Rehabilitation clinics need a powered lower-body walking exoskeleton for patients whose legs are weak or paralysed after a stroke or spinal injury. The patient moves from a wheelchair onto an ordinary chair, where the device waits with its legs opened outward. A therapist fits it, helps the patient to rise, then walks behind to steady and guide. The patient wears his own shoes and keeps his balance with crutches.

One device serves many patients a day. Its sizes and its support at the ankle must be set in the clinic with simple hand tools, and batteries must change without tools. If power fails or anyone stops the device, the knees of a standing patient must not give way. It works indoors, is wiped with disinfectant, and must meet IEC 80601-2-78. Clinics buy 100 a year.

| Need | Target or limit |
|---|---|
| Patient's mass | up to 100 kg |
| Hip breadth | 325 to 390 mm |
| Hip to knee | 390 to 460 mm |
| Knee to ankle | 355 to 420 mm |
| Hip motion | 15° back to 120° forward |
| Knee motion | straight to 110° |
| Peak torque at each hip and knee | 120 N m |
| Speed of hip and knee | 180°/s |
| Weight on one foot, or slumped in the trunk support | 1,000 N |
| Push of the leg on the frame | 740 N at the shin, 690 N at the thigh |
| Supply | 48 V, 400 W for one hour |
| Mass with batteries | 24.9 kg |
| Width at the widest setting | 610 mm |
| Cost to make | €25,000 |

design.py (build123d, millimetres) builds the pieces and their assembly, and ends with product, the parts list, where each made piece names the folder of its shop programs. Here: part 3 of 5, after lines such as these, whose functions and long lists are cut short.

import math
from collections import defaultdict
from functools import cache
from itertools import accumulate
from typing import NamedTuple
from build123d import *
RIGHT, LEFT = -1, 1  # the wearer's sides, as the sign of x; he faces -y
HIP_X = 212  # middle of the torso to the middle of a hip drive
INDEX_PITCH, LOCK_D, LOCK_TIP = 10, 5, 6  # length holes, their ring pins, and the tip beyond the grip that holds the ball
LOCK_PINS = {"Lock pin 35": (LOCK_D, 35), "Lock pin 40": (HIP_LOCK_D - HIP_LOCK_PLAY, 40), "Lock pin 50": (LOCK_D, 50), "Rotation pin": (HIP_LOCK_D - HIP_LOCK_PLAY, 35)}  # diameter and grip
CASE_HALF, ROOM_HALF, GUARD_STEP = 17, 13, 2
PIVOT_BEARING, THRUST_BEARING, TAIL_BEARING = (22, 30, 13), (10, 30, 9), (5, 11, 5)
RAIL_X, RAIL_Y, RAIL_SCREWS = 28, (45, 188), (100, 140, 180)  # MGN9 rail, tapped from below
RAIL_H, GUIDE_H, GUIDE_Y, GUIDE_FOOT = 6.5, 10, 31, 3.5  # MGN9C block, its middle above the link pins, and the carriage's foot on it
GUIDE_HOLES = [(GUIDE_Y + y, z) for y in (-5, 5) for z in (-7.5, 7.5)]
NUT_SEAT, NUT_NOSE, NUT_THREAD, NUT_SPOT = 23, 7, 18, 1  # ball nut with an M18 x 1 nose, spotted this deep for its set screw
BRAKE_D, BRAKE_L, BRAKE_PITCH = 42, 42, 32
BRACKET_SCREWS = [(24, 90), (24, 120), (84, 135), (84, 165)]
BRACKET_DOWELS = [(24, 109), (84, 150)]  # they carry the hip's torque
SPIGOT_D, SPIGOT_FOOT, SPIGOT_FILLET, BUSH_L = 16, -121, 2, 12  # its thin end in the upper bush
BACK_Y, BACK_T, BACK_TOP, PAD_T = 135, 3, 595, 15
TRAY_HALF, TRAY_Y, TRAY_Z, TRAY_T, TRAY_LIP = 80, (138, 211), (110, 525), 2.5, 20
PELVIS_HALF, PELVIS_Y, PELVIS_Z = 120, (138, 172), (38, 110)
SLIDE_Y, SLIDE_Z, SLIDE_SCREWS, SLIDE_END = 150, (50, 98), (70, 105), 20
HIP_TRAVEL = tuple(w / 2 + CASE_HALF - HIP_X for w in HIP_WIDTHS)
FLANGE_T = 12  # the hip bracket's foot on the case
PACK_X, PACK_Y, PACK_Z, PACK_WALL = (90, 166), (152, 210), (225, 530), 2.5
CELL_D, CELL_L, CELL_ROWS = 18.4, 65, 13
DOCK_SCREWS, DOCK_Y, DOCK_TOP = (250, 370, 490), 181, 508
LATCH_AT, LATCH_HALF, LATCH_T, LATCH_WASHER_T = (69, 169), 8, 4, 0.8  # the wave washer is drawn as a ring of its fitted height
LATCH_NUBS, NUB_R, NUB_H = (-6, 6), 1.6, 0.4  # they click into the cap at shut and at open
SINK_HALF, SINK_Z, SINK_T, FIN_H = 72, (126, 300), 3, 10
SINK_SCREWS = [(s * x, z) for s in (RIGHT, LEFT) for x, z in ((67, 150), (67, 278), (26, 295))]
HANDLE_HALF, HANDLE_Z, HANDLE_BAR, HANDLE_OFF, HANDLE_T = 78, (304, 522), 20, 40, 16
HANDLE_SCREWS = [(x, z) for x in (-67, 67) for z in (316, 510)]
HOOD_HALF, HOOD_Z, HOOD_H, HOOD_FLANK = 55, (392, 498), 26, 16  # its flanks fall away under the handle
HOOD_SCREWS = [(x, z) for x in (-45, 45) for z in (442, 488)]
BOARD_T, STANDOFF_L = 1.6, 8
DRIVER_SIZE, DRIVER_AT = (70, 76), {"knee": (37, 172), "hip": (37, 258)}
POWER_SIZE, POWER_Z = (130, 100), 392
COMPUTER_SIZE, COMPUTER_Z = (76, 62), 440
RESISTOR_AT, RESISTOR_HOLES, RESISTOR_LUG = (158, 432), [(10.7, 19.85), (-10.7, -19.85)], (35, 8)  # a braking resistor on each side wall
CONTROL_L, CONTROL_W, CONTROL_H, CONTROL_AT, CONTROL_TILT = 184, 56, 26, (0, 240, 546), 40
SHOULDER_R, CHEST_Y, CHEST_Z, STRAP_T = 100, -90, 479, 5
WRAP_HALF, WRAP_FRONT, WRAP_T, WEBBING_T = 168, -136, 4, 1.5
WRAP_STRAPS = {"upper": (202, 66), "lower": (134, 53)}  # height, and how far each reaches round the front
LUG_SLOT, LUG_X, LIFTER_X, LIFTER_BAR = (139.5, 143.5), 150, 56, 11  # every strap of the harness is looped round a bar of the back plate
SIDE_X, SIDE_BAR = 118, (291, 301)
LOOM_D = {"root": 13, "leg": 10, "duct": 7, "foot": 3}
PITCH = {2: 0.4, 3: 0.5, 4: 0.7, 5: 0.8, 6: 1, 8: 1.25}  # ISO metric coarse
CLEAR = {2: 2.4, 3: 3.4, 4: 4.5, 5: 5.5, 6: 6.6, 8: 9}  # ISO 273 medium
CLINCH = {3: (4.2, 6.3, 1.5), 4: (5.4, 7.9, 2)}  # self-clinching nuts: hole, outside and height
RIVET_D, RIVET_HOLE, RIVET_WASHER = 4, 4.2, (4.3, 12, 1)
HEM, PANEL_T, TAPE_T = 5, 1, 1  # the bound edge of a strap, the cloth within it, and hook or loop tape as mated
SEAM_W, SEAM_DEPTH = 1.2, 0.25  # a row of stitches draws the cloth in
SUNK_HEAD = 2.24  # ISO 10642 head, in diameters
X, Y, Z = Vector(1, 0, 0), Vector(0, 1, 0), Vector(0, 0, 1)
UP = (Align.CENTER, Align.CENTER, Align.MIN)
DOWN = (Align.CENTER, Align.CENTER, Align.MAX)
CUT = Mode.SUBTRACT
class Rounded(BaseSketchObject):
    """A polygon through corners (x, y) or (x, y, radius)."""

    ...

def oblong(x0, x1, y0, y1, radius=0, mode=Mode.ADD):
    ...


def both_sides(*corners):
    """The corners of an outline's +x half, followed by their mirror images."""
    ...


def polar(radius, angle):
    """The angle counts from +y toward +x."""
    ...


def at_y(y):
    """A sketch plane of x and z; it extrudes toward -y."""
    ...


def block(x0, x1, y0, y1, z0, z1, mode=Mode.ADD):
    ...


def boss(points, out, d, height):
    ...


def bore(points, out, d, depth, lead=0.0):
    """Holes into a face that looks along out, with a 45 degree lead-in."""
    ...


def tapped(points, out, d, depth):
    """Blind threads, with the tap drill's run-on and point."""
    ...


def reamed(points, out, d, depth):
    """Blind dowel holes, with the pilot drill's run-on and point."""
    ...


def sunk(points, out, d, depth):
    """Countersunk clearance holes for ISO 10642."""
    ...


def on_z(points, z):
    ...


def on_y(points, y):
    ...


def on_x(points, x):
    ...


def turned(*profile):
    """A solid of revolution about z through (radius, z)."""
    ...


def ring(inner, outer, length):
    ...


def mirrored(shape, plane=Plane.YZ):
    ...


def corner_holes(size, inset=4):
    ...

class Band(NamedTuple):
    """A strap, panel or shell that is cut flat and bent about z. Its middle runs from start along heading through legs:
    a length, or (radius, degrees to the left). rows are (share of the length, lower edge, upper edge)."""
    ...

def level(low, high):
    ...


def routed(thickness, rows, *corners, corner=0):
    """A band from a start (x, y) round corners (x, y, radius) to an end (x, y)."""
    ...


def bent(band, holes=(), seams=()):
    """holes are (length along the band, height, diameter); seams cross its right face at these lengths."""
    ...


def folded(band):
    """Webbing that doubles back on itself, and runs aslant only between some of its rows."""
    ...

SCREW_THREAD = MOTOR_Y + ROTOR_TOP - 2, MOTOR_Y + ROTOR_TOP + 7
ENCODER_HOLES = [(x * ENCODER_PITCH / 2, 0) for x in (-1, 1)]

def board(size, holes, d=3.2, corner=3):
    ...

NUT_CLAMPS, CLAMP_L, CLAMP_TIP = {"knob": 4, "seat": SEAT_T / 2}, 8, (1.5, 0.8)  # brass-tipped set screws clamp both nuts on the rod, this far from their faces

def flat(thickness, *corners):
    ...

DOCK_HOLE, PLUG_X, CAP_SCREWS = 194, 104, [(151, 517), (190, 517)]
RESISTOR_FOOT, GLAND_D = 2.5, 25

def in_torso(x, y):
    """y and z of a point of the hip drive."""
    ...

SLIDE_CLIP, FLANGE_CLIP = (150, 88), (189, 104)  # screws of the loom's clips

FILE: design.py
def make_left_hip_bracket():
    """Slides in the pelvis beam, and carries the hip case on its foot."""
    face, (low, high) = HIP_X - CASE_HALF, SLIDE_Z
    with BuildPart() as bracket:
        with BuildSketch(Plane.XY.offset(low + 0.05)):
            Rounded((SLIDE_END, SLIDE_Y, 2), (face - FLANGE_T - 6, SLIDE_Y, 24), (face - FLANGE_T, 100, 60), (face - FLANGE_T, 62, 6), (face, 62), (face, PELVIS_Y[1], 1), (SLIDE_END, PELVIS_Y[1], 2))
        extrude(amount=high - low - 0.1)
        with BuildSketch(at_y(PELVIS_Y[1])):
            with Locations(((sum(SLIDE_SCREWS) - sum(HIP_TRAVEL)) / 2, (low + high) / 2)):
                SlotCenterToCenter(SLIDE_SCREWS[1] - SLIDE_SCREWS[0] + HIP_TRAVEL[1] - HIP_TRAVEL[0], 8.4)
        extrude(amount=PELVIS_Y[1] - SLIDE_Y, mode=CUT)
        tapped(on_x([in_torso(*p) for p in BRACKET_SCREWS[2:]], face), X, 4, 13)
        bore(on_x([in_torso(*p) for p in BRACKET_SCREWS[:2]], face), X, 4, FLANGE_T)
        reamed(on_x([in_torso(*p) for p in BRACKET_DOWELS], face), X, 5, 7.5)
        tapped(on_y([SLIDE_CLIP], PELVIS_Y[1]), Y, 4, 9)
        tapped(on_z([FLANGE_CLIP], high - 0.05), Z, 4, 9)
    return bracket.part


def make_right_hip_bracket():
    return mirrored(make_left_hip_bracket())


def make_heat_sink():
    with BuildPart() as sink:
        with BuildSketch(at_y(TRAY_Y[1] + SINK_T)):
            oblong(-SINK_HALF, SINK_HALF, *SINK_Z, 6)
        extrude(amount=SINK_T)
        with BuildSketch(at_y(TRAY_Y[1] + SINK_T + FIN_H)):
            with Locations((0, sum(SINK_Z) / 2)), GridLocations(9, 1, 13, 1):
                Rectangle(2, SINK_Z[1] - SINK_Z[0] - 20)
        extrude(amount=FIN_H)
        bore(on_y(SINK_SCREWS, TRAY_Y[1]), -Y, CLEAR[4], SINK_T)
    return sink.part


def make_handle():
    (low, high), half, bar, rear = HANDLE_Z, HANDLE_HALF, HANDLE_BAR, TRAY_Y[1] + HANDLE_OFF + HANDLE_T
    with BuildPart() as handle:
        with BuildSketch(at_y(rear)):
            Rounded((0, low + 10, 150), *both_sides((half + 1, low - 3, 15), (half - 5, (low + high) / 2, 600), (half + 1, high, 15)))
            Rounded((0, low + bar + 10, 150), *both_sides((half - bar, low + bar, 13), (half - bar - 5, (low + high) / 2, 600), (half - bar, high - bar, 13)), mode=CUT)
        extrude(amount=HANDLE_T)
        rims = handle.edges().group_by(Axis.Y)
        fillet(rims[0] + rims[-1], HANDLE_ROUND)
        bore(on_y(HANDLE_SCREWS, rear), Y, CLEAR[6], HANDLE_T)
        bore(on_y(HANDLE_SCREWS, rear), Y, 11, 7)
    return handle.part


HANDLE_ROUND = 4
CONTROL = Plane(origin=CONTROL_AT, x_dir=-X, z_dir=Z.rotate(Axis.X, -CONTROL_TILT))
MAGNETS, SWITCH_AT = [(-22, 0), (22, 0)], (-22, 165)
PEGS, PEG = [(-38, 0), (38, 0)], (6, 4, 7)  # two tapered pegs centre the controller, and the magnets hold it down on them


def latch_seat(side):
    return Pos(side * LATCH_AT[0], LATCH_AT[1], PACK_Z[1]) * Rot(0, 0, 90 - 90 * side)


def nubs(mode):
    with Locations(*[(x, 0, NUB_R - NUB_H) for x in LATCH_NUBS]):
        Sphere(NUB_R, mode=mode)


def make_top_cap():
    """Closes the spine, and cradles the hand controller."""
    low, high = TRAY_Z[1], PACK_Z[1]
    foot, head = CONTROL.from_local_coords((0, -22, 0)), CONTROL.from_local_coords((0, 22, 0))
    with BuildPart() as cap:
        with BuildSketch(Plane.XY.offset(low)):
            oblong(-TRAY_HALF, TRAY_HALF, TRAY_Y[0] + 0.3, TRAY_Y[1], 5)
        extrude(amount=high - low)
        with BuildSketch(Plane.YZ):
            Rounded((196, low), (foot.Y, low, 2), (foot.Y, foot.Z, 2), (head.Y, head.Z, 5), (196, high))
        extrude(amount=46, both=True)
        block(-13, 13, 214, 236, low, low + 18, CUT)
        with Locations(*[Location(CONTROL) * Pos(p) for p in PEGS]):
            Cone(*PEG, align=UP)
        with BuildSketch(Plane.XY.offset(high)):  # recess for the rating plate
            oblong(-8, 34, 152, 180, 3)
        extrude(amount=-0.6, mode=CUT)
        for side in (RIGHT, LEFT):
            for y, z in CAP_SCREWS:
                block(side * (TRAY_HALF - TRAY_T), side * 66, y - 5, y + 5, z - 5, low)
            bore(on_x(CAP_SCREWS, side * (TRAY_HALF - TRAY_T)), X * side, 2.3, 9)
            boss([(side * LATCH_AT[0], LATCH_AT[1], low)], -Z, 11, 5)
            with Locations(latch_seat(side)):
                bore([(0, 0, 0)], Z, 5, 10)
                block(-10.5, 10.5, -LATCH_HALF - 0.1, -LATCH_HALF - 3, 0, LATCH_T)  # the latch stops on it at shut and at open
                nubs(CUT)
        bore(on_z([SWITCH_AT], high), Z, 12.2, high - low)
        bore([CONTROL.from_local_coords(p) for p in MAGNETS], CONTROL.z_dir, 12.2, 3)
    return cap.part


def make_pack_latch():
    with BuildPart() as latch:
        with BuildSketch():
            oblong(-LATCH_HALF, 30, -LATCH_HALF, LATCH_HALF, LATCH_HALF)
        extrude(amount=LATCH_T)
        nubs(Mode.ADD)
        with BuildSketch():
            oblong(10, 29, -2, 2, 1.5)
        extrude(amount=10)
        bore([(0, 0, LATCH_T)], Z, 4.3, LATCH_T)
    return latch.part


CORD_IN = (TRAY_Y[1] + 8, 474)  # where the coiled cord enters the hood

def make_hood():
    """The plastic cover over the computer, which lets its radio through; z = 0 lies on the tray, y is up."""
    low, high = HOOD_Z
    with BuildPart() as hood:
        for wall, mode in ((0, Mode.ADD), (2.2, CUT)):
            for z, inset, flank in ((0, wall, 0), (HOOD_FLANK - wall * 0.7, wall + 0.5, 0), (HOOD_H - wall, wall / 2 + 8, 14)):
                with BuildSketch(Plane.XY.offset(z)):
                    half = HOOD_HALF - inset - flank
                    Rounded(*both_sides((half - 10 + flank / 2, low + inset, 20 - inset), (half, low + 50, 60), (half, high - inset, 12 - inset)))
            loft(ruled=True, mode=mode)
            if not wall:
                block(41, 52, 452, 468, 0, HOOD_FLANK + 6.5)
        boss([(0, 462, HOOD_H)], Z, 46, 1.2)  # badge
        with BuildSketch(Plane.XY.offset(HOOD_H)):  # recess for the name plate
            with Locations((0, 418)):
                SlotOverall(54, 9)
        extrude(amount=-0.8, mode=CUT)
        bore([(x, low, HOOD_FLANK / 2) for x in range(-24, 25, 8)], -Y, 2.5, 4)  # for the buzzer's sound
        boss(on_z(HOOD_SCREWS, 0), Z, 10, HOOD_FLANK + 5)
        bore(on_z(HOOD_SCREWS, HOOD_H), Z, 6.4, HOOD_H - HOOD_FLANK)
        bore(on_z(HOOD_SCREWS, HOOD_H), Z, CLEAR[3], HOOD_H)
        bore([(-HOOD_HALF, CORD_IN[1], CORD_IN[0] - TRAY_Y[1])], -X, 8.1, 5)  # the wall stands in the groove of the cord's relief
        block(-HOOD_HALF, 5 - HOOD_HALF, CORD_IN[1] - 4.05, CORD_IN[1] + 4.05, 0, CORD_IN[0] - TRAY_Y[1], CUT)
    return hood.part


def pack_body(wall):
    """A pack's outside, or with a wall the room in it; its y counts from the dock's middle."""
    rim, outer, half, (low, high) = PACK_X[0] + PACK_WALL, PACK_X[1] - wall, (PACK_Y[1] - PACK_Y[0]) / 2 - wall, PACK_Z
    with BuildPart() as body:
        with BuildSketch(Plane.XZ):
            Rounded((rim, low + wall), (outer - 20 + wall / 2, low + wall + PACK_DRAFT, 20 - wall), (outer, low + wall / 2 + 22, 20 - wall), (outer, high - wall - PACK_DRAFT), (rim, high - wall))
        extrude(amount=half + 1, both=True)
        with BuildSketch():
            Rounded((rim, -half), (outer, PACK_DRAFT - half), (outer, half - PACK_DRAFT), (rim, half))
        extrude(amount=high + 1, mode=Mode.INTERSECT)
        chamfer([e for e in body.edges() if abs(e.center().Y) > half - 2 and e.center().X > rim + 5 and e.center().Z < high - 9], 7 - 0.6 * wall)
        if wall:
            fillet([e for e in body.edges() if e.center().X > rim + 1 and not (e.bounding_box().size.Y > half and e.center().Z < high - 9)], PACK_FILLET)
    return body.part


PACK_DRAFT = 1.3  # one degree over the case's depth
PACK_FILLET, NOTCH_PLAY = PACK_WALL / 2, 0.2  # in the case's inside corners, and round the lid's tongue
PLUG_SHELL, PLUG_NOSE, PLUG_HALF, PLUG_PITCH, PLUG_CUPS = (8.2, 15.8), (6.4, 14), 8, 7.2, 3.5  # XT60: each half is 16 long, and the socket's nose goes into the plug's shroud
PLUG_SEAT, PLUG_HOLDER_H = (14, 22, 6), 18  # the dock's plug floats in rubber
PLUG_HOLDER_END, PLUG_GLUE = PLUG_X + 8, 0.15  # the pack's plug has this gap for its glue all round
RAIL_HALF, RAIL_NECK, RAIL_DEPTH, RAIL_LIP, RAIL_PLAY, RAIL_LEAD = 12.7, 8.7, 5.7, 3, 0.3, (3, 12)  # the pack's T-rail, and the lead-in on its foot and on the dock


def plug_room(size, grow, low, high, mode=CUT):
    block(PLUG_X - size[0] / 2 - grow, PLUG_X + size[0] / 2 + grow, -size[1] / 2 - grow, size[1] / 2 + grow, PACK_Z[0] + low, PACK_Z[0] + high, mode)


def tee(wider=0, thicker=0):
    """The corners of the T-rail's section."""
    half = [(-1, RAIL_NECK + wider), (RAIL_LIP - thicker, RAIL_NECK + wider), (RAIL_LIP - thicker, RAIL_HALF + wider), (RAIL_DEPTH + thicker, RAIL_HALF + wider)]
    return [(PACK_X[0] - x, y) for x, y in half] + [(PACK_X[0] - x, -y) for x, y in reversed(half)]


def holder_outline(play):
    """Its flanks lean by 4 degrees, as the case's mould shuts on itself beside them."""
    return [(PACK_X[0], -12.5 - play), (PLUG_HOLDER_END + play, -11 - play, 2), (PLUG_HOLDER_END + play, 11 + play, 2), (PACK_X[0], 12.5 + play)]


def plug_holder(play, mode):
    """The lid's tongue that carries the plug; it fills a notch in the case's floor."""
    with BuildPart() as holder:
        with BuildSketch(Plane.XY.offset(PACK_Z[0])):
            Rounded(*holder_outline(play))
        extrude(amount=PLUG_HOLDER_H)
    add(holder.part, mode=mode)


def make_pack_case():
    with BuildPart() as case:
        add(pack_body(0))
        add(pack_body(PACK_WALL), mode=CUT)
        plug_holder(NOTCH_PLAY, CUT)
    return case.part


def make_pack_lid():
    half = (PACK_Y[1] - PACK_Y[0]) / 2
    with BuildPart() as lid:
        with BuildSketch(Plane.YZ.offset(PACK_X[0])):
            oblong(-half, half, *PACK_Z)
        extrude(amount=PACK_WALL)
        for z, section in ((PACK_Z[0], tee(-RAIL_LEAD[0], -0.8)), (PACK_Z[0] + RAIL_LEAD[1], tee()), (PACK_Z[1], tee())):
            with BuildSketch(Plane.XY.offset(z)):
                Rounded(*section)
        loft(ruled=True)
        block(PACK_X[0] - RAIL_DEPTH, PACK_X[0], -18, 18, PACK_Z[1] - 8, PACK_Z[1])  # closes the rail's top: the pack won't go in upside down
        for y in (-1, 1):  # lips that centre the case
            block(PACK_X[0], PACK_X[0] + PACK_WALL + 3, y * (half - PACK_WALL - 0.3), y * (half - 2 * PACK_WALL), PACK_Z[0] + 9, PACK_Z[1] - PACK_WALL - PACK_FILLET)
        plug_holder(0, Mode.ADD)
        plug_room(PLUG_SHELL, -1.2, 0, PLUG_HOLDER_H)
        plug_room(PLUG_SHELL, PLUG_GLUE, 0, 2 * PLUG_HALF)
        for z, grow in ((0, 1.9), (2, 0.4), (PLUG_HALF, 0.4)):  # a funnel for the plug's shroud
            with BuildSketch(Plane.XY.offset(PACK_Z[0] + z)):
                with Locations((PLUG_X, 0)):
                    Rectangle(*[size + 2 * grow for size in PLUG_SHELL])
        loft(ruled=True, mode=CUT)
    return lid.part


def make_pack_dock():
    """A T-slot on the tray's side, over a shelf with the pack's socket."""
    face, shelf = PACK_X[0] - RAIL_PLAY, DOCK_HOLE - 11
    with BuildPart() as dock:
        block(TRAY_HALF, face, -18, 18, shelf, DOCK_TOP)
        for z, section in ((PACK_Z[0], tee(RAIL_PLAY, RAIL_PLAY)), (DOCK_TOP - RAIL_LEAD[1], tee(RAIL_PLAY, RAIL_PLAY)), (DOCK_TOP, tee(RAIL_PLAY + RAIL_LEAD[0], 1.7))):
            with BuildSketch(Plane.XY.offset(z)):
                Rounded(*section)
        loft(ruled=True, mode=CUT)
        for _, z in RESISTOR_HOLES:  # room for the heads of the resistor's screws
            for y in (-1, 1):
                block(TRAY_HALF, TRAY_HALF + 2, y * 8.5, y * 18, RESISTOR_AT[1] + z - 4, RESISTOR_AT[1] + z + 4, CUT)
        with BuildSketch(Plane.XZ):
            Rounded((TRAY_HALF, shelf), (PLUG_X + 14, shelf, 14), (PLUG_X + 14, PACK_Z[0]), (TRAY_HALF, PACK_Z[0]))
        extrude(amount=18, both=True)
        with BuildSketch(Plane.XZ):
            Rounded((TRAY_HALF, shelf + 3), (PLUG_X + 11, shelf + 3, 11), (PLUG_X + 11, PACK_Z[0] - 10), (TRAY_HALF, PACK_Z[0] - 10))
        extrude(amount=15, both=True, mode=CUT)
        plug_room(PLUG_SEAT, 0, -PLUG_SEAT[2], 0)
        plug_room(PLUG_SHELL, 0.6, -PLUG_HALF, 0)
        plug_room(PLUG_SHELL, -1.2, -10, 0)
        sunk([(face - RAIL_DEPTH, 0, z) for z in DOCK_SCREWS], X, 4, 5)
    return dock.part


CELLS_X, CELLS_Z = PACK_X[1] - PACK_WALL, 278  # outer end and foot of the cell block


def make_cell_block():
    pitch = CELL_D + 0.4
    with BuildPart() as cells:
        boss([(CELLS_X - 1.5, y * pitch / 2, CELLS_Z + pitch * (k + 0.5)) for y in (-1, 1) for k in range(CELL_ROWS)], -X, CELL_D, CELL_L)
        for x in (CELLS_X, CELLS_X - 1.5 - CELL_L):  # holders
            block(x, x - 1.5, -pitch - 0.5, pitch + 0.5, CELLS_Z - 4, CELLS_Z + pitch * CELL_ROWS)
        block(CELLS_X, CELLS_X - 3 - CELL_L, -pitch, pitch, CELLS_Z - 6, CELLS_Z - 2)  # protection board
    return cells.part


PLUG_POLES = [(0, y * PLUG_PITCH / 2) for y in (-1, 1)]


def make_pack_plug():
    with BuildPart() as plug:
        with Locations((0, 0, PLUG_HALF)):
            Box(*PLUG_SHELL, PLUG_HALF, align=UP)
            Box(*PLUG_NOSE, PLUG_HALF - 0.5, align=DOWN)
        bore(on_z(PLUG_POLES, 0), -Z, 3.6, PLUG_HALF + 1)
        boss(on_z(PLUG_POLES, 2 * PLUG_HALF), Z, 4, PLUG_CUPS)
        bore([(0, 0, 0)], -Z, 1, PLUG_HALF + 1)
        boss([(0, 0, 2 * PLUG_HALF)], Z, 1.2, PLUG_CUPS)
    return plug.part


def make_dock_plug():
    with BuildPart() as plug:
        Box(*PLUG_SHELL, 2 * PLUG_HALF)
        Box(*[size + 0.1 for size in PLUG_NOSE], PLUG_HALF, align=UP, mode=CUT)
        boss(on_z(PLUG_POLES, 0), Z, 3.6, PLUG_HALF - 1)
        boss([(0, 0, 0)], Z, 1, PLUG_HALF - 3)  # the signal pin meets last
    return plug.part


def make_plug_seat():
    with BuildPart() as seat:
        with BuildSketch():
            Rectangle(*PLUG_SEAT[:2])
            Rectangle(*PLUG_SHELL, mode=CUT)
        extrude(amount=PLUG_SEAT[2])
    return seat.part


def make_driver_board():
    return board(DRIVER_SIZE, corner_holes(DRIVER_SIZE))


def make_power_board():
    return board(POWER_SIZE, corner_holes(POWER_SIZE))


def make_computer_board():
    return board(COMPUTER_SIZE, corner_holes(COMPUTER_SIZE))


def make_gap_pad():
    with BuildPart() as pad:
        Box(50, 22, STANDOFF_L - TRAY_T, align=UP)
    return pad.part


# ---------------------------------------------------------------- hand controller
CONTROL_SEAM, KEY_BOARD_X, KEY_BOARD_SIZE = 11, -1, (138, 42)
CONTROL_SCREWS = [(KEY_BOARD_X + x, y) for x, y in corner_holes(KEY_BOARD_SIZE)]
DISPLAY_X, DISPLAY_SIZE, STOP_X = -16, (88, 32), 79
KEYS = {"Grey key": [(48, 12), (48, -12)], "Round key": [(36, -13)], "Orange key": [(60, 0), (36, 0)], "Green key": [(48, 0)]}  # the second of a pair stands turned round
KEY_CAPS = {
    "Grey key": ("grey", "pointed", [(0, 6.5, 1), *reversed(both_sides((4.8, 2, 1), (4, -4.5, 1)))]),
    "Round key": ("grey", "round", both_sides((4.5, -4.5, 4.5), (4.5, 4.5, 4.5))),
    "Orange key": ("orange", "half-round", [(-4.5, -6, 1), (4.5, -6, 6), (4.5, 6, 6), (-4.5, 6, 1)]),
    "Green key": ("green", "six-sided", [(*tuple(polar(6, angle))[:2], 1) for angle in range(0, 360, 60)]),
}


def control_body(wall):
    long, half = CONTROL_L / 2 - wall, CONTROL_W / 2 - wall
    with BuildPart() as body:
        with BuildSketch(Plane.XY.offset(wall)):
            Rounded((long, -half - 3, 26 - wall), (long, half + 3, 26 - wall), (10, half - 1, 400), (-long, half + 2, 18 - wall), (-long, -half - 2, 18 - wall), (10, 1 - half, 400))
        extrude(amount=CONTROL_H - 2 * wall)
        rims = body.edges().group_by(Axis.Z)
        fillet(rims[0] + rims[-1], 5 - wall)
    return body.part


def control_shell(way):
    with BuildPart() as shell:
        add(control_body(0))
        add(control_body(2), mode=CUT)
        block(-100, 100, -40, 40, CONTROL_SEAM, CONTROL_SEAM - 30 * way, CUT)
        bore([(-CONTROL_L / 2, 0, CONTROL_SEAM)], -X, 8.1, 3)
    return shell.part


def make_controller_back():
    with BuildPart() as back:
        add(control_shell(-1))
        boss(on_z(CONTROL_SCREWS, 1), Z, 7.6, CONTROL_SEAM - 1)
        boss(on_z(MAGNETS, 1), Z, 16, 3.5)
        boss(on_z(PEGS, 1), Z, 15, PEG[2] + 1)
        with Locations(*PEGS):
            Cone(PEG[0] + 0.2, PEG[1] + 0.1, PEG[2] + 0.4, align=UP, mode=CUT)
        boss(on_z(CONTROL_SCREWS, 1), Z, 9.5, 7)
        bore(on_z(CONTROL_SCREWS, 0), -Z, 3.2, CONTROL_SEAM)
        bore(on_z(CONTROL_SCREWS, 0), -Z, 6, 6.5)
        bore(on_z(MAGNETS, 0), -Z, 12.2, 3)
    return back.part


def make_controller_front():
    with BuildPart() as front:
        add(control_shell(1))
        boss(on_z(CONTROL_SCREWS, CONTROL_SEAM + BOARD_T), Z, 7, CONTROL_H - CONTROL_SEAM - BOARD_T - 1)
        bore(on_z(CONTROL_SCREWS, CONTROL_SEAM + BOARD_T), -Z, 2.3, 9)
        with BuildSketch(Plane.XY.offset(CONTROL_H - 1.5)):  # guard round the stop button
            with Locations((STOP_X - 1, 0)):
                Ellipse(10.5, 16)
        extrude(amount=3.5)
        with BuildSketch(Plane.XY.offset(CONTROL_H)):
            with Locations((STOP_X - 1, 0)):
                Ellipse(9, 14)
        extrude(amount=3, mode=CUT)
        with BuildSketch(Plane.XY.offset(CONTROL_H)):
            with Locations((DISPLAY_X, 0)):
                RectangleRounded(DISPLAY_SIZE[0] - 4, DISPLAY_SIZE[1] - 4, 3)
        extrude(amount=-2, mode=CUT)
        with BuildSketch(Plane.XY.offset(CONTROL_H)):  # bezel
            with Locations((DISPLAY_X, 0)):
                RectangleRounded(DISPLAY_SIZE[0], DISPLAY_SIZE[1] + 2, 5)
        extrude(amount=-0.8, mode=CUT)
        with BuildSketch(Plane.XY.offset(CONTROL_H)):
            for piece, places in KEYS.items():
                with Locations(*[Location(at, 180 * k) for k, at in enumerate(places)]):
                    Rounded(*[[1.06 * size for size in corner] for corner in KEY_CAPS[piece][2]])
        extrude(amount=-2, mode=CUT)
        with BuildSketch(Plane.XY.offset(CONTROL_H - 1.5)):  # swelling over the cord's relief
            with Locations((12 - CONTROL_L / 2, 0)):
                SlotOverall(20, 14)
        extrude(amount=3.5, taper=30)
        bore([(STOP_X, 0, CONTROL_H)], Z, 12.2, 3)
    return front.part


def make_key_board():
    return board(KEY_BOARD_SIZE, corner_holes(KEY_BOARD_SIZE))


def make_display():
    high = CONTROL_H - 2.2 - CONTROL_SEAM - BOARD_T
    with BuildPart() as display:
        with Locations((0, 0, high)):
            Box(*DISPLAY_SIZE, 5.5, align=DOWN)
        block(-10.2, 10.2, 12.7, 15.3, 0, high)  # its pin header
    return display.part


def make_key(piece):
    top = CONTROL_H + 2.5 - CONTROL_SEAM - BOARD_T
    with BuildPart() as key:
        Box(6, 6, 3.5, align=UP)
        Cylinder(1.7, 8, align=UP)
        with BuildSketch(Plane.XY.offset(8)):
            Rounded(*KEY_CAPS[piece][2])
        extrude(amount=top - 8)
        fillet(key.edges().group_by(Axis.Z)[-1], 0.9)
    return key.part


def make_push_button():
    """12 mm panel button without its nut; z = 0 is the panel's face."""
    return turned((0, -16), (5, -16), (5, -10), (6, -10), (6, 0), (7.5, 0), (7.5, 1.5, 0.5), (5, 1.5), (5, 3.5, 1), (0, 3.5))


def make_button_nut():
    return hexagon_nut(12, 14, 2)


CORD_OUT = CONTROL.from_local_coords((4.2 - CONTROL_L / 2, 0, CONTROL_SEAM))
CORD_END = Vector(HOOD_HALF - 4.8, *CORD_IN)


def make_coiled_cord():
    """Hangs behind the left pack, with a moulded relief at each end whose groove holds the wall; its coils are drawn as rings."""
    path = Spline(CORD_OUT + X * 38, (152, 244, 520), (162, 234, 440), (163, 228, 365), (134, 225, 332), (105, 224, 365), (99, 223, 435), CORD_END + X * 22, tangents=(X, -X))
    rings = [(CORD_OUT + X * x, X, r) for x, r in ((0, 6), (2, 6), (2.1, 4), (4.3, 4), (4.4, 6), *[(10 + 3 * k, 5.6 - k % 2 * 1.4 - k / 10) for k in range(9)])]
    rings += [(path @ t, path % t, r) for t, r in [*[(k / 50, 2.6) for k in range(8)], *[(0.16 + k / 190, 4 + k % 2 * 4.5) for k in range(131)], *[(0.86 + k / 50, 2.6) for k in range(8)]]]
    with BuildPart() as cord:
        for centre, run, radius in [*rings, *[(CORD_END + X * x, -X, r) for x, r in ((16, 3.4), (7, 6), (5, 6), (4.9, 4), (2, 4), (1.9, 6), (0, 6))]]:
            with BuildSketch(Plane(origin=centre, x_dir=Y.cross(run), z_dir=run)):
                Circle(radius)
        loft(ruled=True)
    return cord.part


# ---------------------------------------------------------------- pads, wrap and straps
PAD_Y = BACK_Y - PAD_T  # the face that the wearer leans on
PAD_OUTLINE = both_sides((85, -48, 20), (150, -18, 14), (138, 120, 200), (138, 400, 140), (106, 484, 60), (104, 514, 20), (84, 546, 20), (84, 566, 8))
STRAP_FACE, STRAP_ROOT = CHEST_Y - STRAP_T / 2, 78
BUCKLE_BAR, BUCKLE_H, LOCK_BARS, LOCK_LIP = 3, 6, 11, (11, 17)  # webbing turns round a bar, and a lip jams its tail; from the bar that it slides on
FOLD_R, LAP = (BUCKLE_BAR + WEBBING_T) / 2, WEBBING_T + 0.2  # a fold round a bar, and the pitch of two layers
LIFTER_SLANT, LIFTER_LOCK, SIDE_LOCK = 25, -97, (152, 418)  # the ladder locks at both ends of a shoulder strap
PIPING_X, SLIDER_BAR, CHEST_BARS = 138, 14, (66, 104)
BEAD_D, BEAD_Z, BEAD_NECK = 6, 4.2, 2  # the piping's cord stands on a neck, behind which the slider's jaws close
SLEEVE_SPAN, SOCKET_L = (74, 104), 20  # along a shoulder strap: its sleeve, and the spare buckle socket below it
SHOULDER_STRAP = routed(STRAP_T - PANEL_T, ((0, 55, 111), (0.21, 87, 145), (0.32, 101, 159), (0.6, 108, 164), (0.82, 120, 171), (1, 130, 174)), (STRAP_ROOT, BACK_TOP - 3), (STRAP_FACE + 3, BACK_TOP - 3, SHOULDER_R), (STRAP_FACE + 3, 392), corner=12)
SHOULDER_PANEL = SHOULDER_STRAP.panel()
SHOULDER_SLEEVE = SHOULDER_PANEL.stretch(*SLEEVE_SPAN).layer(3, -1, -3)
SHOULDER_SEAMS = [SHOULDER_PANEL.length - 67]
PIPING = SHOULDER_PANEL.stretch(SLEEVE_SPAN[1] + SOCKET_L + 1, SHOULDER_SEAMS[0] - 1).layer(0, -1)._replace(rows=((0, 132, 132), (0.75, PIPING_X, PIPING_X), (1, PIPING_X, PIPING_X)))


def fold(bar, back, up, lap):
    """The corners of webbing that comes under a bar, turns round it, and lies back on itself for that length."""
    steps = ((-FOLD_R, -FOLD_R, FOLD_R), (-FOLD_R, FOLD_R, FOLD_R), (3, FOLD_R, 3), (9, LAP - FOLD_R, 3), (lap, LAP - FOLD_R))
    return [(*tuple(Vector(bar) + back * along + up * high)[:2], *radius) for along, high, *radius in steps]


def aslant(band, half, *places):
    """The band with its middle at these (length along it, height); a negative length counts from its end."""
    rows = [(0, places[0][1]), *[(along / band.length % 1, z) for along, z in places if along], (1, places[-1][1])]
    return band._replace(rows=tuple((share, z - half, z + half) for share, z in rows))


def lifter_route():
    """Sewn shut round the back plate's top bar; from there through the ladder lock, and back over the plate."""
    low, under, rear = WEBBING_T / 2, -LIFTER_BAR - WEBBING_T / 2, 10
    tail = fold((LIFTER_LOCK, BUCKLE_H / 2), X, Y, 0)[:-1]
    return routed(WEBBING_T, level(-12.5, 12.5), (-57, low - LAP), (-19, low - LAP, 3), (-9, under, 3), (rear, under, FOLD_R), (rear, low, FOLD_R), *tail, (rear + LAP, low + LAP, FOLD_R + LAP), (rear + LAP, -48))


def side_route():
    """From its tail through the ladder lock, under the arm, through the pad and round a bar of the back plate; its twist is drawn as a curve."""
    low, high, rear = SIDE_BAR[0] - WEBBING_T / 2, SIDE_BAR[1] + WEBBING_T / 2, BACK_Y + BACK_T + WEBBING_T / 2
    tail = fold((STRAP_FACE - BUCKLE_H / 2, SIDE_LOCK[1]), -Y, -X, 125)
    band = routed(WEBBING_T, (), *reversed(tail), (STRAP_FACE - WEBBING_T / 2, low, 60), (rear, low, FOLD_R), (rear, high, FOLD_R), (BACK_Y - 2, high, 3), (PAD_Y - 2, low + LAP, 3), (PAD_Y - 42, low + LAP))
    return aslant(band, 12.5, (260, SIDE_LOCK[0]), (-145, SIDE_X))


def chest_routes():
    """The long half, from its tail through the buckle's plug to the right slider; and the loop that holds the socket on the left one."""
    bar, (plug, socket), middle = PIPING_X - SLIDER_BAR, CHEST_BARS, BUCKLE_H / 2
    long = routed(WEBBING_T, (), *reversed(fold((plug, middle), -X, Y, 128)), *fold((-bar, middle), X, Y, 40))
    turns = [(bar + FOLD_R, middle + FOLD_R), (bar + FOLD_R, middle - FOLD_R), (socket - FOLD_R, middle - FOLD_R), (socket - FOLD_R, middle + FOLD_R + LAP)]
    return aslant(long, 10, (0, 22), (108, 0)), routed(WEBBING_T, level(-10, 10), (socket + 2, middle + FOLD_R), *[(*at, FOLD_R) for at in turns], (bar, middle + FOLD_R + LAP))


LIFTER, SIDE_WEBBING, (CHEST_STRAP, CHEST_LOOP) = lifter_route(), side_route(), chest_routes()
LOCK_TAB = routed(WEBBING_T, level(-12.5, 12.5), (-LOCK_BARS - 35, WEBBING_T / 2), *fold((-LOCK_BARS, BUCKLE_H / 2), -X, Y, 35))
WRAP_R, WRAP_BACK, WRAP_STEP, WRAP_SEWN = 120, 65, WRAP_T + 2 * TAPE_T, 37
OUTER_WRAP = Band(WRAP_T - PANEL_T, (PANEL_T / 2 - WRAP_HALF, WRAP_BACK), -90, (WRAP_BACK - WRAP_FRONT - WRAP_R, (WRAP_R - PANEL_T / 2, 90), 2 * (WRAP_HALF - WRAP_R), (WRAP_R - PANEL_T / 2, 90), 20), ((0, 62, 272), (0.16, 54, 284), (0.32, 60, 262), (0.56, 36, 260), (0.77, 56, 264), (0.92, 54, 284), (1, 60, 276)), 14)
WRAP_PANEL = OUTER_WRAP.panel()
INNER_WRAP = routed(WRAP_T, ((0, 62, 272), (0.28, 58, 280), (0.62, 64, 256), (1, 70, 250)), (WRAP_HALF, WRAP_BACK), (WRAP_HALF, 24, 20), (WRAP_HALF - WRAP_STEP, 8, 20), (WRAP_HALF - WRAP_STEP, WRAP_FRONT + WRAP_STEP, WRAP_R - WRAP_STEP), (-42, WRAP_FRONT + WRAP_STEP), corner=14)
WRAP_HOOKS = INNER_WRAP.stretch(sum(INNER_WRAP.lengths[:-2]), INNER_WRAP.length - HEM).layer(TAPE_T, 1, corner=5)._replace(rows=level(110, 210))  # the outer wrap shuts on it over 260 mm
WRAP_LOOPS = WRAP_HOOKS.layer(TAPE_T, 1, corner=5)
TAB_SWEEP, TAB_SPARE, TAB_LOOP_R = 48, 8, WRAP_R + (WRAP_T + TAPE_T) / 2  # degrees of hook tape under each pull tab, and of loop tape beyond it
TAB_LOOPS = Band(TAPE_T, (TAB_LOOP_R, 0), -90, ((TAB_LOOP_R, -TAB_SWEEP - TAB_SPARE),), level(-19, 19))
TAB_HOOKS = TAB_LOOPS._replace(legs=((TAB_LOOP_R, -TAB_SWEEP),)).layer(TAPE_T, 1)
WRAP_SEAMS = (24, 49, 74)  # from the wraps' rear ends
RING_FOLD = ((FOLD_R, 180), 2, (3, 40), 2, (3, -33), 13, (30, 6), 11)  # round the bar of the pull ring


def wrap_strap(which):
    """Sewn to the wrap's rear end, it slides round a lug of the back plate and comes forward to its pull ring: pulling that draws the wrap to the plate."""
    low, off = WRAP_HALF + (WRAP_T + WEBBING_T) / 2, 2 * TAPE_T
    front, rear, turn = BACK_Y - WEBBING_T / 2, BACK_Y + BACK_T + WEBBING_T / 2, LUG_SLOT[1] - FOLD_R
    edge, meet = Vector(LUG_X + 3, rear), Vector(low + off, WRAP_BACK + 6)
    run = (meet - edge).normalized()
    under = edge + run.cross(Z) * off
    leave, reach = under + run * (low - under.X) / run.X, under + run * (front - under.Y) / run.Y
    band = routed(WEBBING_T, level(-19, 19), (low, WRAP_BACK - WRAP_SEWN), (low, leave.Y, 30 - off), (reach.X, front, FOLD_R), (turn, front, FOLD_R), (turn, rear, FOLD_R), (edge.X, rear, 3), (meet.X, meet.Y, 30), (meet.X, WRAP_FRONT + WRAP_R))
    return band._replace(legs=(*band.legs, (meet.X - WRAP_HALF + WRAP_R, -WRAP_STRAPS[which][1]), *RING_FOLD))


def pad_layer(thickness):
    with BuildPart() as layer:
        with BuildSketch():
            Rounded(*PAD_OUTLINE)
            with Locations(*[(side * SIDE_X, sum(SIDE_BAR) / 2) for side in (RIGHT, LEFT)]):  # the side webbing passes
                RectangleRounded(28, 16, 1, mode=CUT)
        extrude(amount=thickness)
    return layer.part


def make_back_foam():
    return pad_layer(PAD_T - 1)


def stitched(cloth, seams):
    """A flat piece with rows of stitches, each between two points."""
    with BuildPart() as part:
        add(cloth)
        with BuildSketch(Plane.XY.offset(cloth.bounding_box().max.Z)):
            for start, end in seams:
                SlotCenterPoint((Vector(start) + Vector(end)) / 2, end, SEAM_W)
        extrude(amount=-SEAM_DEPTH, mode=CUT)
    return part.part


BINDING_W, YOKE_Z, LUMBAR_Z = 6, 535, (110, 270)
COVER_SEAMS = [((-82, YOKE_Z), (82, YOKE_Z)), *[((x, LUMBAR_Z[1]), (x, YOKE_Z - 2)) for x in (-32, 32)]]
LUMBAR_SEAMS = [((x, LUMBAR_Z[0] + 2), (x, LUMBAR_Z[1] - 2)) for x in (-62, -32, 32, 62)]
SACRAL_SEAMS = [((x, -28), (x, 60)) for x in (-45, 45)]
FLAP_SEAMS = [((-88, -100), (88, -100))]


def make_back_cover():
    return stitched(pad_layer(1), COVER_SEAMS)


def make_back_binding():
    """The bound edge of the back pad, from one side of the seat flap round to the other."""
    with BuildPart() as binding:
        with BuildSketch() as edge:
            Rounded(*PAD_OUTLINE)
            offset(edge.sketch, -BINDING_W, mode=CUT)
            oblong(-200, 200, -100, -8, mode=CUT)
        extrude(amount=WEBBING_T)
    return binding.part


def make_lumbar_pad():
    return stitched(flat(STRAP_T, *both_sides(*[(92, z, 14) for z in LUMBAR_Z])), LUMBAR_SEAMS)


def make_side_pad():
    return flat(STRAP_T, (93, -26, 8), (138, -14, 8), (132, 62, 8), (96, 62, 8))


def make_sacral_pad():
    return stitched(flat(STRAP_T, *both_sides((88, -30, 10), (92, 62, 10))), SACRAL_SEAMS)


def make_bolster():
    return flat(STRAP_T, (78, 335, 10), (131, 335, 10), (131, 398, 130), (109, 456, 8), (90, 456, 8))


def make_seat_flap():
    return stitched(flat(4, *both_sides((116, -112, 40), (122, -31, 8))), FLAP_SEAMS)


def make_flap_loop():
    """The seat flap's pull loop, folded up on it."""
    return flat(WEBBING_T, *both_sides((42, -110), (62, -110), (58, -34, 40)), *both_sides((-39, -54, 24)))


def make_left_shoulder_strap():
    return bent(SHOULDER_STRAP)


def make_right_shoulder_strap():
    return bent(SHOULDER_STRAP.flipped())


def make_left_shoulder_panel():
    return bent(SHOULDER_PANEL, seams=SHOULDER_SEAMS)


def make_right_shoulder_panel():
    return bent(SHOULDER_PANEL.flipped(), seams=SHOULDER_SEAMS)


def make_left_shoulder_sleeve():
    return bent(SHOULDER_SLEEVE)


def make_right_shoulder_sleeve():
    return bent(SHOULDER_SLEEVE.flipped())


def make_piping(side):
    """The corded piping on which the chest strap's slider runs; its flange lies in the panel's seam, and isn't drawn."""
    band, bend = PIPING if side == LEFT else PIPING.flipped(), PIPING.lengths[0]
    with BuildPart() as piping:
        for k in range(9):
            point, run = band.at(bend * k / 8)
            with BuildSketch(Plane(origin=point + Z * band.edges(bend * k / 8)[0], x_dir=Z, z_dir=run)) as section:
                Rectangle(BEAD_NECK, BEAD_Z, align=(Align.CENTER, Align.MIN))
                with Locations((0, BEAD_Z)):
                    Circle(BEAD_D / 2)
        loft()
        extrude(section.sketch, band.length - bend, dir=run)
    return piping.part


def make_shoulder_socket():
    """Its mouth looks along x."""
    with BuildPart() as socket:
        with BuildSketch(Plane.YZ):
            oblong(-13.5, 13.5, 0, BUCKLE_H + 2, 1.5)
        extrude(amount=SOCKET_L / 2, both=True)
        block(2 - SOCKET_L / 2, SOCKET_L / 2, -11, 11, 1.8, BUCKLE_H + 0.2, CUT)
        bore([(-1, y, BUCKLE_H + 2) for y in (-16, 16)], Z, 12, BUCKLE_H + 2)
    return socket.part


def make_lifter_strap():
    return bent(LIFTER)


def make_left_side_webbing():
    return folded(SIDE_WEBBING)


def make_right_side_webbing():
    return folded(SIDE_WEBBING.flipped())


def make_chest_strap():
    return folded(CHEST_STRAP)


def make_chest_loop():
    return bent(CHEST_LOOP)


def make_lock_tab():
    return bent(LOCK_TAB)


def make_wrap_panel():
    return bent(WRAP_PANEL, seams=WRAP_SEAMS)


def make_outer_wrap():
    return bent(OUTER_WRAP)


def make_inner_wrap():
    return bent(INNER_WRAP, seams=WRAP_SEAMS)


def make_upper_wrap_strap():
    return bent(wrap_strap("upper"))


def make_lower_wrap_strap():
    return bent(wrap_strap("lower"))


def make_d_ring():
    """The axis of its bar is y."""
    r = BUCKLE_BAR / 2
    with BuildPart() as dee:
        with BuildSketch():
            Rounded((-r, -23, 3.5), (19, -23, 16), (19, 23, 16), (-r, 23, 3.5))
            Rounded((r, -20, 0.5), (16, -20, 13), (16, 20, 13), (r, 20, 0.5), mode=CUT)
        extrude(amount=r, both=True)
        rims = dee.edges().group_by(Axis.Z)
        fillet(rims[0] + rims[-1], r - 0.05)
    return dee.part


def buckle_frame(start, end, half, bars, lip=False):
    """Two rails along x for webbing of that half width, with round bars and perhaps a lip between them."""
    with BuildPart() as frame:
        with BuildSketch(Plane.XZ):
            oblong(start, end, 0, BUCKLE_H, 2.5)
        extrude(amount=half + 3.5, both=True)
        block(start, end, -half - 0.5, half + 0.5, 0, BUCKLE_H, CUT)
        boss([(x, -half - 1, BUCKLE_H / 2) for x in bars], Y, BUCKLE_BAR, 2 * half + 2)
        if lip:
            with BuildSketch(Plane.XZ):
                oblong(*LOCK_LIP, LAP + WEBBING_T, BUCKLE_H, 1)
            extrude(amount=half + 1, both=True)
    return frame.part


def make_ladder_lock():
    return buckle_frame(-LOCK_BARS - 4, LOCK_LIP[1], 12.5, (-LOCK_BARS, 0), lip=True)


def make_strap_slider():
    """Its jaws squeeze the piping's cord, which runs along y, and lap it by 1.7 mm on each side."""
    with BuildPart() as slider:
        add(buckle_frame(0, SLIDER_BAR + 4, 10, [SLIDER_BAR]))
        with BuildSketch(Plane.XZ):
            Rounded(*both_sides((6, 0), (6, BEAD_Z + BEAD_D / 2 + 2, 4)))
        extrude(amount=13.5, both=True)
        bore([(0, 14, BEAD_Z)], Y, BEAD_D - 0.4, 28)
        block(-BEAD_NECK / 2 - 0.3, BEAD_NECK / 2 + 0.3, -14, 14, 0, BEAD_Z, CUT)
    return slider.part


CHEST_MOUTH = -8  # where the buckle's halves meet, from the plug's bar


def make_chest_buckle():
    """The socket; its x counts from the plug's bar."""
    bar = CHEST_BARS[0] - CHEST_BARS[1]
    with BuildPart() as socket:
        add(buckle_frame(bar - 4, CHEST_MOUTH - 3, 10, [bar]))
        with BuildSketch(Plane.YZ.offset(CHEST_MOUTH)):
            oblong(-13.5, 13.5, -1, BUCKLE_H + 1, 1)
        extrude(amount=bar + 5 - CHEST_MOUTH)
        block(bar + 7, CHEST_MOUTH, -11, 11, 0.8, BUCKLE_H - 0.8, CUT)
        bore([(CHEST_MOUTH - 15, y, BUCKLE_H + 1) for y in (-16, 16)], Z, 14, BUCKLE_H + 2)
    return socket.part


def make_chest_plug():
    with BuildPart() as plug:
        add(buckle_frame(CHEST_MOUTH, LOCK_LIP[1], 10, [0], lip=True))
        block(CHEST_MOUTH, CHEST_MOUTH + 3.5, -13.5, 13.5, 0, BUCKLE_H)
        with BuildSketch(Plane.XY.offset(1)):  # guide, and two barbed prongs
            oblong(CHEST_MOUTH - 20, CHEST_MOUTH, -2, 2)
            for y in (-1, 1):
                Rounded(*[(CHEST_MOUTH - x, y * out) for x, out in ((0, 8.8), (0, 10.8), (10.2, 10.8), (10.2, 13), (15, 13), (21, 8.8))])
        extrude(amount=BUCKLE_H - 2)
    return plug.part


# ================================================================ standard parts
def hexagon_nut(d, flats, high):
    with BuildPart() as nut:
        with BuildSketch():
            RegularPolygon(flats / 2, 6, major_radius=False)
            Circle(d / 2, mode=CUT)
        extrude(amount=high)
    return nut.part


def make_screw(standard, d, length):
    r, tip = d / 2, d / 10
    heads = {
        "ISO4762": ([(r, 0), (0.75 * d + 0.5, 0), (0.75 * d + 0.5, 0.9 * d), (0.65 * d + 0.5, d), (0, d)], 0.8),
        "ISO7380": ([(r, 0), (0.95 * d, 0), (0.95 * d, 0.1 * d), (0.7 * d, 0.55 * d, 0.5 * d), (0, 0.55 * d)], 0.63),
        "ISO10642": ([(r, r - SUNK_HEAD * r), (SUNK_HEAD * r, 0), (0, 0)], 0.63),
        "ISO4026": ([(r, 0), (0, 0)], 0.5),
        "TAPPING": ([(r, 0), (0.95 * d, 0), (0.95 * d, 0.83 * d, 0.4 * d), (0, 0.83 * d)], 0.7),
        "ROD": ([(r, 0), (0, 0)], 0),
    }
    head, key = heads[standard]
    point = [(0.3, -length), (r, 0.8 * d - length)] if standard == "TAPPING" else [(r - tip, -length), (r, tip - length)]
    with BuildPart() as screw:
        add(turned((0, -length), *point, *head))
        if key:
            with BuildSketch(Plane.XY.offset(head[-1][1])):
                RegularPolygon(round(2 * key * d) / 4, 6, major_radius=False)
            extrude(amount=-0.4 * d, mode=CUT)
    return screw.part


def make_dowel(d, length):
    r, lead = d / 2, d / 12
    return turned((0, 0), (r - lead, 0), (r, 2 * lead), (r, length - 2 * lead), (r - lead, length), (0, length))


def make_disc(d, high):
    return turned((0, 0), (d / 2, 0), (d / 2, high), (0, high))


def make_inner_ring(size):
    return ring(size[0], size[0] + 0.32 * (size[1] - size[0]), size[2])


def make_outer_ring(size):
    return ring(size[0] + 0.36 * (size[1] - size[0]), size[1], size[2])


def make_flanged_bush():
    r = SPIGOT_D / 2
    return turned((r, 1 - BUSH_L), (r + 1, 1 - BUSH_L), (r + 1, 0), (12, 0), (12, 1), (r, 1))


def make_rivet(grip):
    """As set."""
    r, rim, high = RIVET_D / 2, 3.5, 2.4
    return turned((0, high), (rim, high, high - 0.1), (rim, 0), (r, 0), (r, -grip), (rim, -grip), (rim, -grip - high, high - 0.1), (0, -grip - high))


def make_lock_pin(d, grip):
    """A detent pin with its pull ring hanging toward -y; z = 0 is under its head. Its sprung ball isn't drawn."""
    r, length = d / 2, grip + LOCK_TIP
    with BuildPart() as pin:
        add(turned((0, -length), (r - 0.7, -length), (r, 1 - length), (r, 0), (r + 1.5, 0), (r + 1.5, 6, 1), (0, 6)))
        with Locations((0, -9.5, 3)):
            Torus(9.5, 0.9)
    return pin.part


def clip_reach(d):
    """From a P-clip's screw to its cable."""
    return d / 2 + (7 if d > 5 else 5.5)


CLIP_T = 1.2


def make_p_clip(d):
    """The screw stands at the origin, and the cable runs along y."""
    wide, hole = (10, 4.3) if d > 5 else (7, 3.3)
    with BuildPart() as clip:
        with BuildSketch(Plane.XZ):
            oblong(-wide / 2, clip_reach(d), 0, 2 * CLIP_T)
            with Locations((clip_reach(d), d / 2 + CLIP_T)):
                Circle(d / 2 + CLIP_T)
                Circle(d / 2, mode=CUT)
        extrude(amount=wide / 2, both=True)
        bore([(0, 0, 2 * CLIP_T)], Z, hole, 2 * CLIP_T)
    return clip.part


def make_gland():
    """Its thread points toward -z."""
    r, outer = LOOM_D["root"] / 2, GLAND_D / 2
    with BuildPart() as gland:
        add(turned((9, -9), (outer, -9), (outer, 8), (14, 8), (14, 24, 4), (r, 24), (r, 12), (9, 12)))
        add(hexagon_nut(19, 30, 5))
    return gland.part


def make_insert():
    return turned((2, -8), (2.5, -8), (2.5, 0), (2, 0))


def make_clinch_nut(d):
    hole, outside, high = CLINCH[d]
    return turned((d / 2, -0.9), (hole / 2, -0.9), (hole / 2, 0), (outside / 2, 0), (outside / 2, high), (d / 2, high))


def make_handle_nut():
    with BuildPart() as nut:
        add(hexagon_nut(6, 10, 5.2))
        add(turned((3, 5.2), (4.7, 5.2), (4, 7), (3, 7)))
    return nut.part


def make_grommet():
    return turned((5.5, -2.5), (6.8, -2.5), (7.35, -0.1), (7, -0.1), (7, TRAY_T), (9, TRAY_T), (9, TRAY_T + 1.5), (5.5, TRAY_T + 1.5))


# ================================================================ pieces
ALLOY, SHEET = "aluminium 7075-T6", "aluminium 5052-H32"
BLACK, DYED, CLOTH = "#26272a anodised", "#2b2b2d plastic", "#1f1f21 fabric"
HAND = {RIGHT: "Right", LEFT: "Left"}


def handed(*names):
    return [f"{hand} {name}" for name in names for hand in HAND.values()]

MADE = [
    (ALLOY, BLACK, [*handed("hip case", "hip lid", "knee case", "knee lid", "hip crank", "knee crank", "hip bracket", "shin bracket", "ankle rocker", "footplate"), "Knuckle", "Thigh strut", "Thigh sleeve", "Shank tube", "Shank collar", *handed("ankle housing"), "Pelvis beam", "Back plate", "Tail block", "Strap plate"]),
    (ALLOY, "aluminium", ["Bearing block", "Motor flange", "Motor can", "Rotor hub"]),
    ("aluminium 6061-T6", BLACK, ["Tray foot", "Heat sink", "Handle"]),
    (SHEET, BLACK, ["Spine tray"]),
    ("alloy steel 42CrMo4", "blackened steel", ["Link", "Carriage", "Crank pin", "Shank strut"]),
    ("case-hardening steel 16MnCr5", "bright steel", ["Pivot shaft", "Pivot stub"]),
    ("brass C360", "brass", ["Magnet holder"]),
    ("stainless steel 303", "stainless steel", ["Strut washer", "Ankle knob"]),
    ("phosphor bronze", "bronze", ["Slipper"]),
    ("stainless steel 304", "stainless steel", ["Ankle seat"]),
    ("PA12", DYED, [*handed("hip inner shroud", "hip outer shroud", "knee inner shroud", "knee outer shroud", "knee cover", "hip hub", "thigh support", "loom eye"), "Hip shutter", "Knee shutter", "Heel cradle", "Top cap", "Pack latch", "Pack dock", "Hood"]),
    ("PA12", "#4b4e54 plastic", ["Controller back", "Controller front"]),
    ("PA12 V0", "#4b4e54 plastic", ["Pack lid"]),
    ("PC-ABS V0", "#4b4e54 plastic", ["Pack case"]),
    ("ABS", DYED, ["Shin shell"]),
    ("rubber NR", "black rubber", ["Stop pad", "Ankle cushion", "Foot mat", "Plug seat"]),
    ("rubber NR", "#8c2a22 rubber", ["Sole"]),
    ("foam", "#1f1f21 foam", ["Back foam"]),
    ("fabric", CLOTH, ["Back cover", "Back binding", "Side pad", "Lumbar pad", "Sacral pad", "Bolster", "Seat flap", "Hip pad", "Shin pad", "Instep pad", "Outer wrap", "Inner wrap", "Wrap panel", *handed("thigh pad", "shoulder strap", "shoulder panel", "shoulder sleeve")]),  # pads are spacer fabric
    ("fabric", "#2c2a29 fabric", ["Shin strap", "Shin strap panel", *handed("thigh strap", "thigh flap", "thigh band", "thigh panel"), "Instep strap", "Lifter strap", "Chest strap", "Chest loop", "Lock tab", "Flap loop", "Upper wrap strap", "Lower wrap strap", *handed("side webbing")]),
    ("FR4", "green", ["Encoder board", "Driver board", "Power board", "Computer board", "Key board"]),
]
PIECES = {name: {"folder": name.lower().replace(" ", "_"), "material": material, "finish": finish} for material, finish, names in MADE for name in names}


def thread(male, d, pitch, start, end):
    return {"male": male, "d": d, "pitch": pitch, "from": list(start), "to": list(end)}


def tapped_holes(points, into, d, depth):
    return [thread(False, d, PITCH[d], p, Vector(p) + into * depth) for p in points]


def bought(name, material, finish, grams, threads=()):
    return {"bought": name, "material": material, "finish": finish, "grams": grams, **({"threads": list(threads)} if threads else {})}


BALL_SCREW = "ball screw and nut 12 x 2, thread 168 long, 5.5 kN, nut with M18 x 1 nose"
MOTOR = "frameless brushless torque motor 50 x 20, bore 26, 48 V, 0.57 N m, 1.8 N m peak, 4500 rpm"
BRAKE = "spring-applied brake 1.5 N m, 48 V 6 W, 42 x 42, clamp hub"
RAIL = "profile rail MGN9, tapped from below, 143 long, with block MGN9C"
THRUST = "sealed angular contact ball bearing 7200 B, 10 x 30 x 9, 3.35 kN static"
TAPES = {  # width, and the grams of each cut
    "shin": (38, {"Shin hook band": 2, "Shin loop tape": 2}),
    "wrap": (100, {"Wrap hook tape": 9, "Wrap loop tape": 9}),
    "pull tabs": (38, {"Tab hook tape": 1.5, "Tab loop tape": 1.5}),
    **{f"{hand.lower()} thigh": (50, {f"{hand} flap hook tape": 2.5, f"{hand} band hook tape": 4, f"{hand} thigh loop tape": 6}) for hand in HAND.values()},
}
BUTTON = "panel push button 12 mm, 60 V 1 A, with nut and leads"
PIECES |= {
    "Ball screw": bought(BALL_SCREW, "bearing steel", "bright steel", 175, [thread(True, THRUST_BEARING[0], 1, Z * SCREW_THREAD[1], Z * SCREW_THREAD[0])]),
    "Ball nut": bought(BALL_SCREW, "bearing steel", "grey steel", 58, [thread(True, NUT_THREAD, 1, (0, 0, 0), (0, 0, -NUT_NOSE))]),
    "Guide rail": bought(RAIL, "bearing steel", "bright steel", 51, tapped_holes([(RAIL_X, y, 0) for y in RAIL_SCREWS], X, 4, 5.5)),
    "Guide block": bought(RAIL, "bearing steel", "grey steel", 16, tapped_holes(on_x(GUIDE_HOLES, RAIL_X + GUIDE_H), -X, 3, 3)),
    "Motor": bought(MOTOR, "laminated silicon steel and potted copper", "grey steel", 152),
    "Motor rotor": bought(MOTOR, "steel ring with neodymium magnets", "nickel", 65),
    "Brake": bought(BRAKE, "mild steel S235", "zinc steel", 230, tapped_holes(on_z(ENCODER_HOLES, BRAKE_L), -Z, 3, 8)),
    "Brake disc": bought(BRAKE, "steel hub with linings", "grey steel", 30),
    "Rotor key": bought("parallel key DIN6885 A 3 x 3 x 16, steel C45", "steel C45", "bright steel", 1.1),
    "Thrust bearing inner": bought(THRUST, "bearing steel", "bright steel", 10),
    "Thrust bearing outer": bought(THRUST, "bearing steel", "bright steel", 20),
    "Pivot bearing": bought("needle bearing with machined ring RNA4903, 22 x 30 x 13, 14.6 kN static", "bearing steel", "bright steel", 22),
    "Pivot washer": bought("plastic thrust washer 23 x 38 x 0.5", "PA6-GF30", "grey plastic", 0.4),
    "Thrust shim": bought("shim ring DIN 988, 22 x 30, 0.1 to 1.1 thick", "spring steel", "bright steel", 1.3),
    "Slipper shim": bought("precision shim ring 6 x 12, 0.3 to 0.7 thick in steps of 0.02", "spring steel", "bright steel", 0.3),
    "Tail bearing inner": {"bought": "BEARING 685"},
    "Tail bearing outer": {"bought": "BEARING 685"},
    "Link bush": bought("plastic plain bush 10 x 12 x 4, 80 MPa", "PA6-GF30", "grey plastic", 0.2),
    "Hinge bush": bought("wrapped dry bush 10 x 12 x 20", "steel, bronze and PTFE", "bronze", 5),
    "Strut bush": bought("flanged dry bush 16 x 18 x 12, flange 24", "steel, bronze and PTFE", "bronze", 6),
    "Journal bush": bought("wrapped dry bush 25 x 28 x 10", "steel, bronze and PTFE", "bronze", 9),
    "Thrust ring": bought("support ring DIN 988, 20 x 28 x 2", "spring steel", "bright steel", 5),
    "Ankle spring": bought("elastomer spring ISO 10069-1, polyurethane 90 Shore A, 25 x 10.5 x 32, 3.5 kN at 30%", "polyurethane rubber", "black rubber", 15),
    "Ankle sleeve": bought("steel spacer 6.4 x 12 x 3", "steel C45", "zinc steel", 2),
    "Clamp screw": bought("set screw M3 x 8 with brass tip", "stainless steel", "stainless steel", 0.3, [thread(True, 3, PITCH[3], Z * (CLAMP_L + CLAMP_TIP[1]), Z * CLAMP_TIP[1])]),
    "Rivet washer": bought("large or penny washer ISO7093 M4, 12 x 1, zinc steel", "mild steel S235", "blackened steel", 0.8),
    "Ladder strap": bought("toothed ladder strap 22 mm for ratchet buckles", "TPU", DYED, 6),
    "Encoder magnet": bought("diametral magnet 6 x 2.5", "neodymium", "nickel", 0.5),
    "Short spacer": bought("aluminium spacer 3.2 x 5 x 5", "aluminium", "aluminium", 0.2),
    "Handle spacer": bought("aluminium spacer 6.4 x 16 x 40", "aluminium", BLACK, 18),
    **{name: bought(f"detent pin {d:.0f} x {grip} with pull ring", "stainless steel", "stainless steel", round(3 + grip * d * d / 150)) for name, (d, grip) in LOCK_PINS.items()},
    "Loom clip": bought("nylon P-clip 13 mm, M4", "PA6", DYED, 1),
    "Leg clip": bought("nylon P-clip 10 mm, M4", "PA6", DYED, 1),
    "Foot clip": bought("nylon P-clip 3 mm, M3", "PA6", DYED, 0.3),
    "Gland": bought("split cable gland M25 x 1.5 for cables with plugs, 13 mm insert", "PA6", DYED, 16, [thread(True, GLAND_D, 1.5, (0, 0, 0), (0, 0, -9))]),
    "Grommet": bought("push-in rubber grommet 11 x 14 x 2.5", "rubber", "black rubber", 1),
    **{name: bought(f"force-sensing film insole, {name.split()[0].lower()}, toe and heel zones, potted M5 socket IP67", "PET", DYED, 35) for name in handed("foot sensor")},
    "Cell block": bought("lithium-ion cell block 13S2P 18650, 48 V 5 Ah, 30 A peak, with protection board and thermistor", "cells", "#3b6fb0 plastic", 1200),
    "Pack plug": bought("XT60I socket with signal contact, 60 V 30 A", "PA6 and brass", "yellow plastic", 4),
    "Dock plug": bought("XT60I plug with signal contact and leads, 60 V 30 A", "PA6 and brass", "yellow plastic", 4),
    "Gap pad": bought("thermal gap pad 50 x 22 x 6, 6 W/mK", "silicone", "grey rubber", 16),
    "Display": bought("LCD module 192 x 64 dots, 88 x 32, 3.3 V, SPI header", "glass", "#b9cfa6 plastic", 28),
    **{name: bought(f"tact switch 6 x 6 with {form} {colour} cap", "PA6", f"{colour} plastic", 1) for name, (colour, form, _) in KEY_CAPS.items()},
    "Stop button": bought(BUTTON + ", latching, normally closed", "PA6", "yellow plastic", 6, [thread(True, 12, 0.75, (0, 0, 0), (0, 0, -10))]),
    "Power button": bought(BUTTON + ", latching", "PA6", DYED, 6, [thread(True, 12, 0.75, (0, 0, 0), (0, 0, -10))]),
    "Button nut": bought("panel nut M12 x 0.75", "brass", "nickel", 1, [thread(False, 12, 0.75, (0, 0, 0), (0, 0, 2))]),
    "Coiled cord": bought("coiled cord 6 x 0.14 mm2, PUR, with moulded reliefs and leads", "TPU", "black rubber", 70),
    "D-ring": bought("D-ring for 38 mm webbing", "acetal", DYED, 3),
    "Ladder lock": bought("ladder lock for 25 mm webbing", "acetal", DYED, 5),
    "Strap slider": bought("chest strap slider for 6 mm corded piping, 20 mm", "acetal", DYED, 3),
    "Shoulder socket": bought("sew-on socket of a side release buckle 20 mm", "acetal", DYED, 3),
    **{name: bought(f"corded piping 6 mm with sewing flange, cut to length, {name.split()[0].lower()}", "fabric", "#b3202a fabric", 4) for name in handed("piping")},
    **{name: bought(f"woven hook-and-loop tape {wide} mm, 10 N/cm2 in shear, for the {use}", "fabric", CLOTH, grams) for use, (wide, tapes) in TAPES.items() for name, grams in tapes.items()},
    **{name: bought("side release buckle 20 mm", "acetal", DYED, 4) for name in ("Chest buckle", "Chest plug")},
    "Ratchet buckle": bought("ratchet buckle for 22 mm ladder straps", "PA6", DYED, 14),
    "Lock nut": {"bought": "ISO4035 M10x1"},
    "Handle nut": {"bought": "ISO7040 M6"},
    "Resistor nut": bought("square nut DIN 562 M3", "mild steel S235", "zinc steel", 0.4, tapped_holes([(0, 0, 0)], Z, 3, 1.8)),
    "Braking resistor": bought("aluminium-housed wirewound resistor 6.8 ohm 50 W, 500 W for 1 s, 250 W for 5 s", "aluminium", "aluminium", 32),
    "Slide washer": {"bought": "ISO7089 M8"},
    "Latch washer": bought("light wave spring washer 4.3 x 9 x 0.25, free height 1.3, 20 N at 0.8", "stainless steel", "stainless steel", 0.1) | {"flexible": True},
    "Latch insert": {"bought": "INSERT M4x8"},
    **{f"Clinch nut M{d}": {"bought": f"CLINCH M{d}"} for d in CLINCH},
    "Standoff": {"bought": "STANDOFF M3x8"},
    "Cradle magnet": {"bought": "MAGNET 12x3"},
}
SCREW_NAMES = {"ISO4762": "Cap screw", "ISO7380": "Button screw", "ISO10642": "Countersunk screw", "ISO4026": "Set screw", "TAPPING": "Tapping screw", "ROD": "Threaded rod"}

# ================================================================ assembly
PLACES, BODIES = defaultdict(list), defaultdict(list, torso=[])
JOINS, JOINTS, STOPS, LOOPS, COUPLES, SPRINGS, BENDS, DRIVES = [], [], [], [], [], [], [], []


def point(frame, *at):
    return list((frame * Pos(Vector(*at))).position)


def way(frame, direction):
    return list(Vector(point(frame, direction)) - frame.position)


def copy(piece, body, at):
    PLACES[piece].append(at)
    BODIES[body].append(name := f"{piece}-{len(PLACES[piece])}")
    return name


def join(how, host, *names):
    JOINS.extend([name, host, how] for name in names)


def joint(name, kind, on, moves, frame, axis, at=(0, 0, 0), **words):
    JOINTS.append({"name": name, "type": kind, "on": on, "moves": moves, "at": point(frame, at), "axis": way(frame, axis), **words})
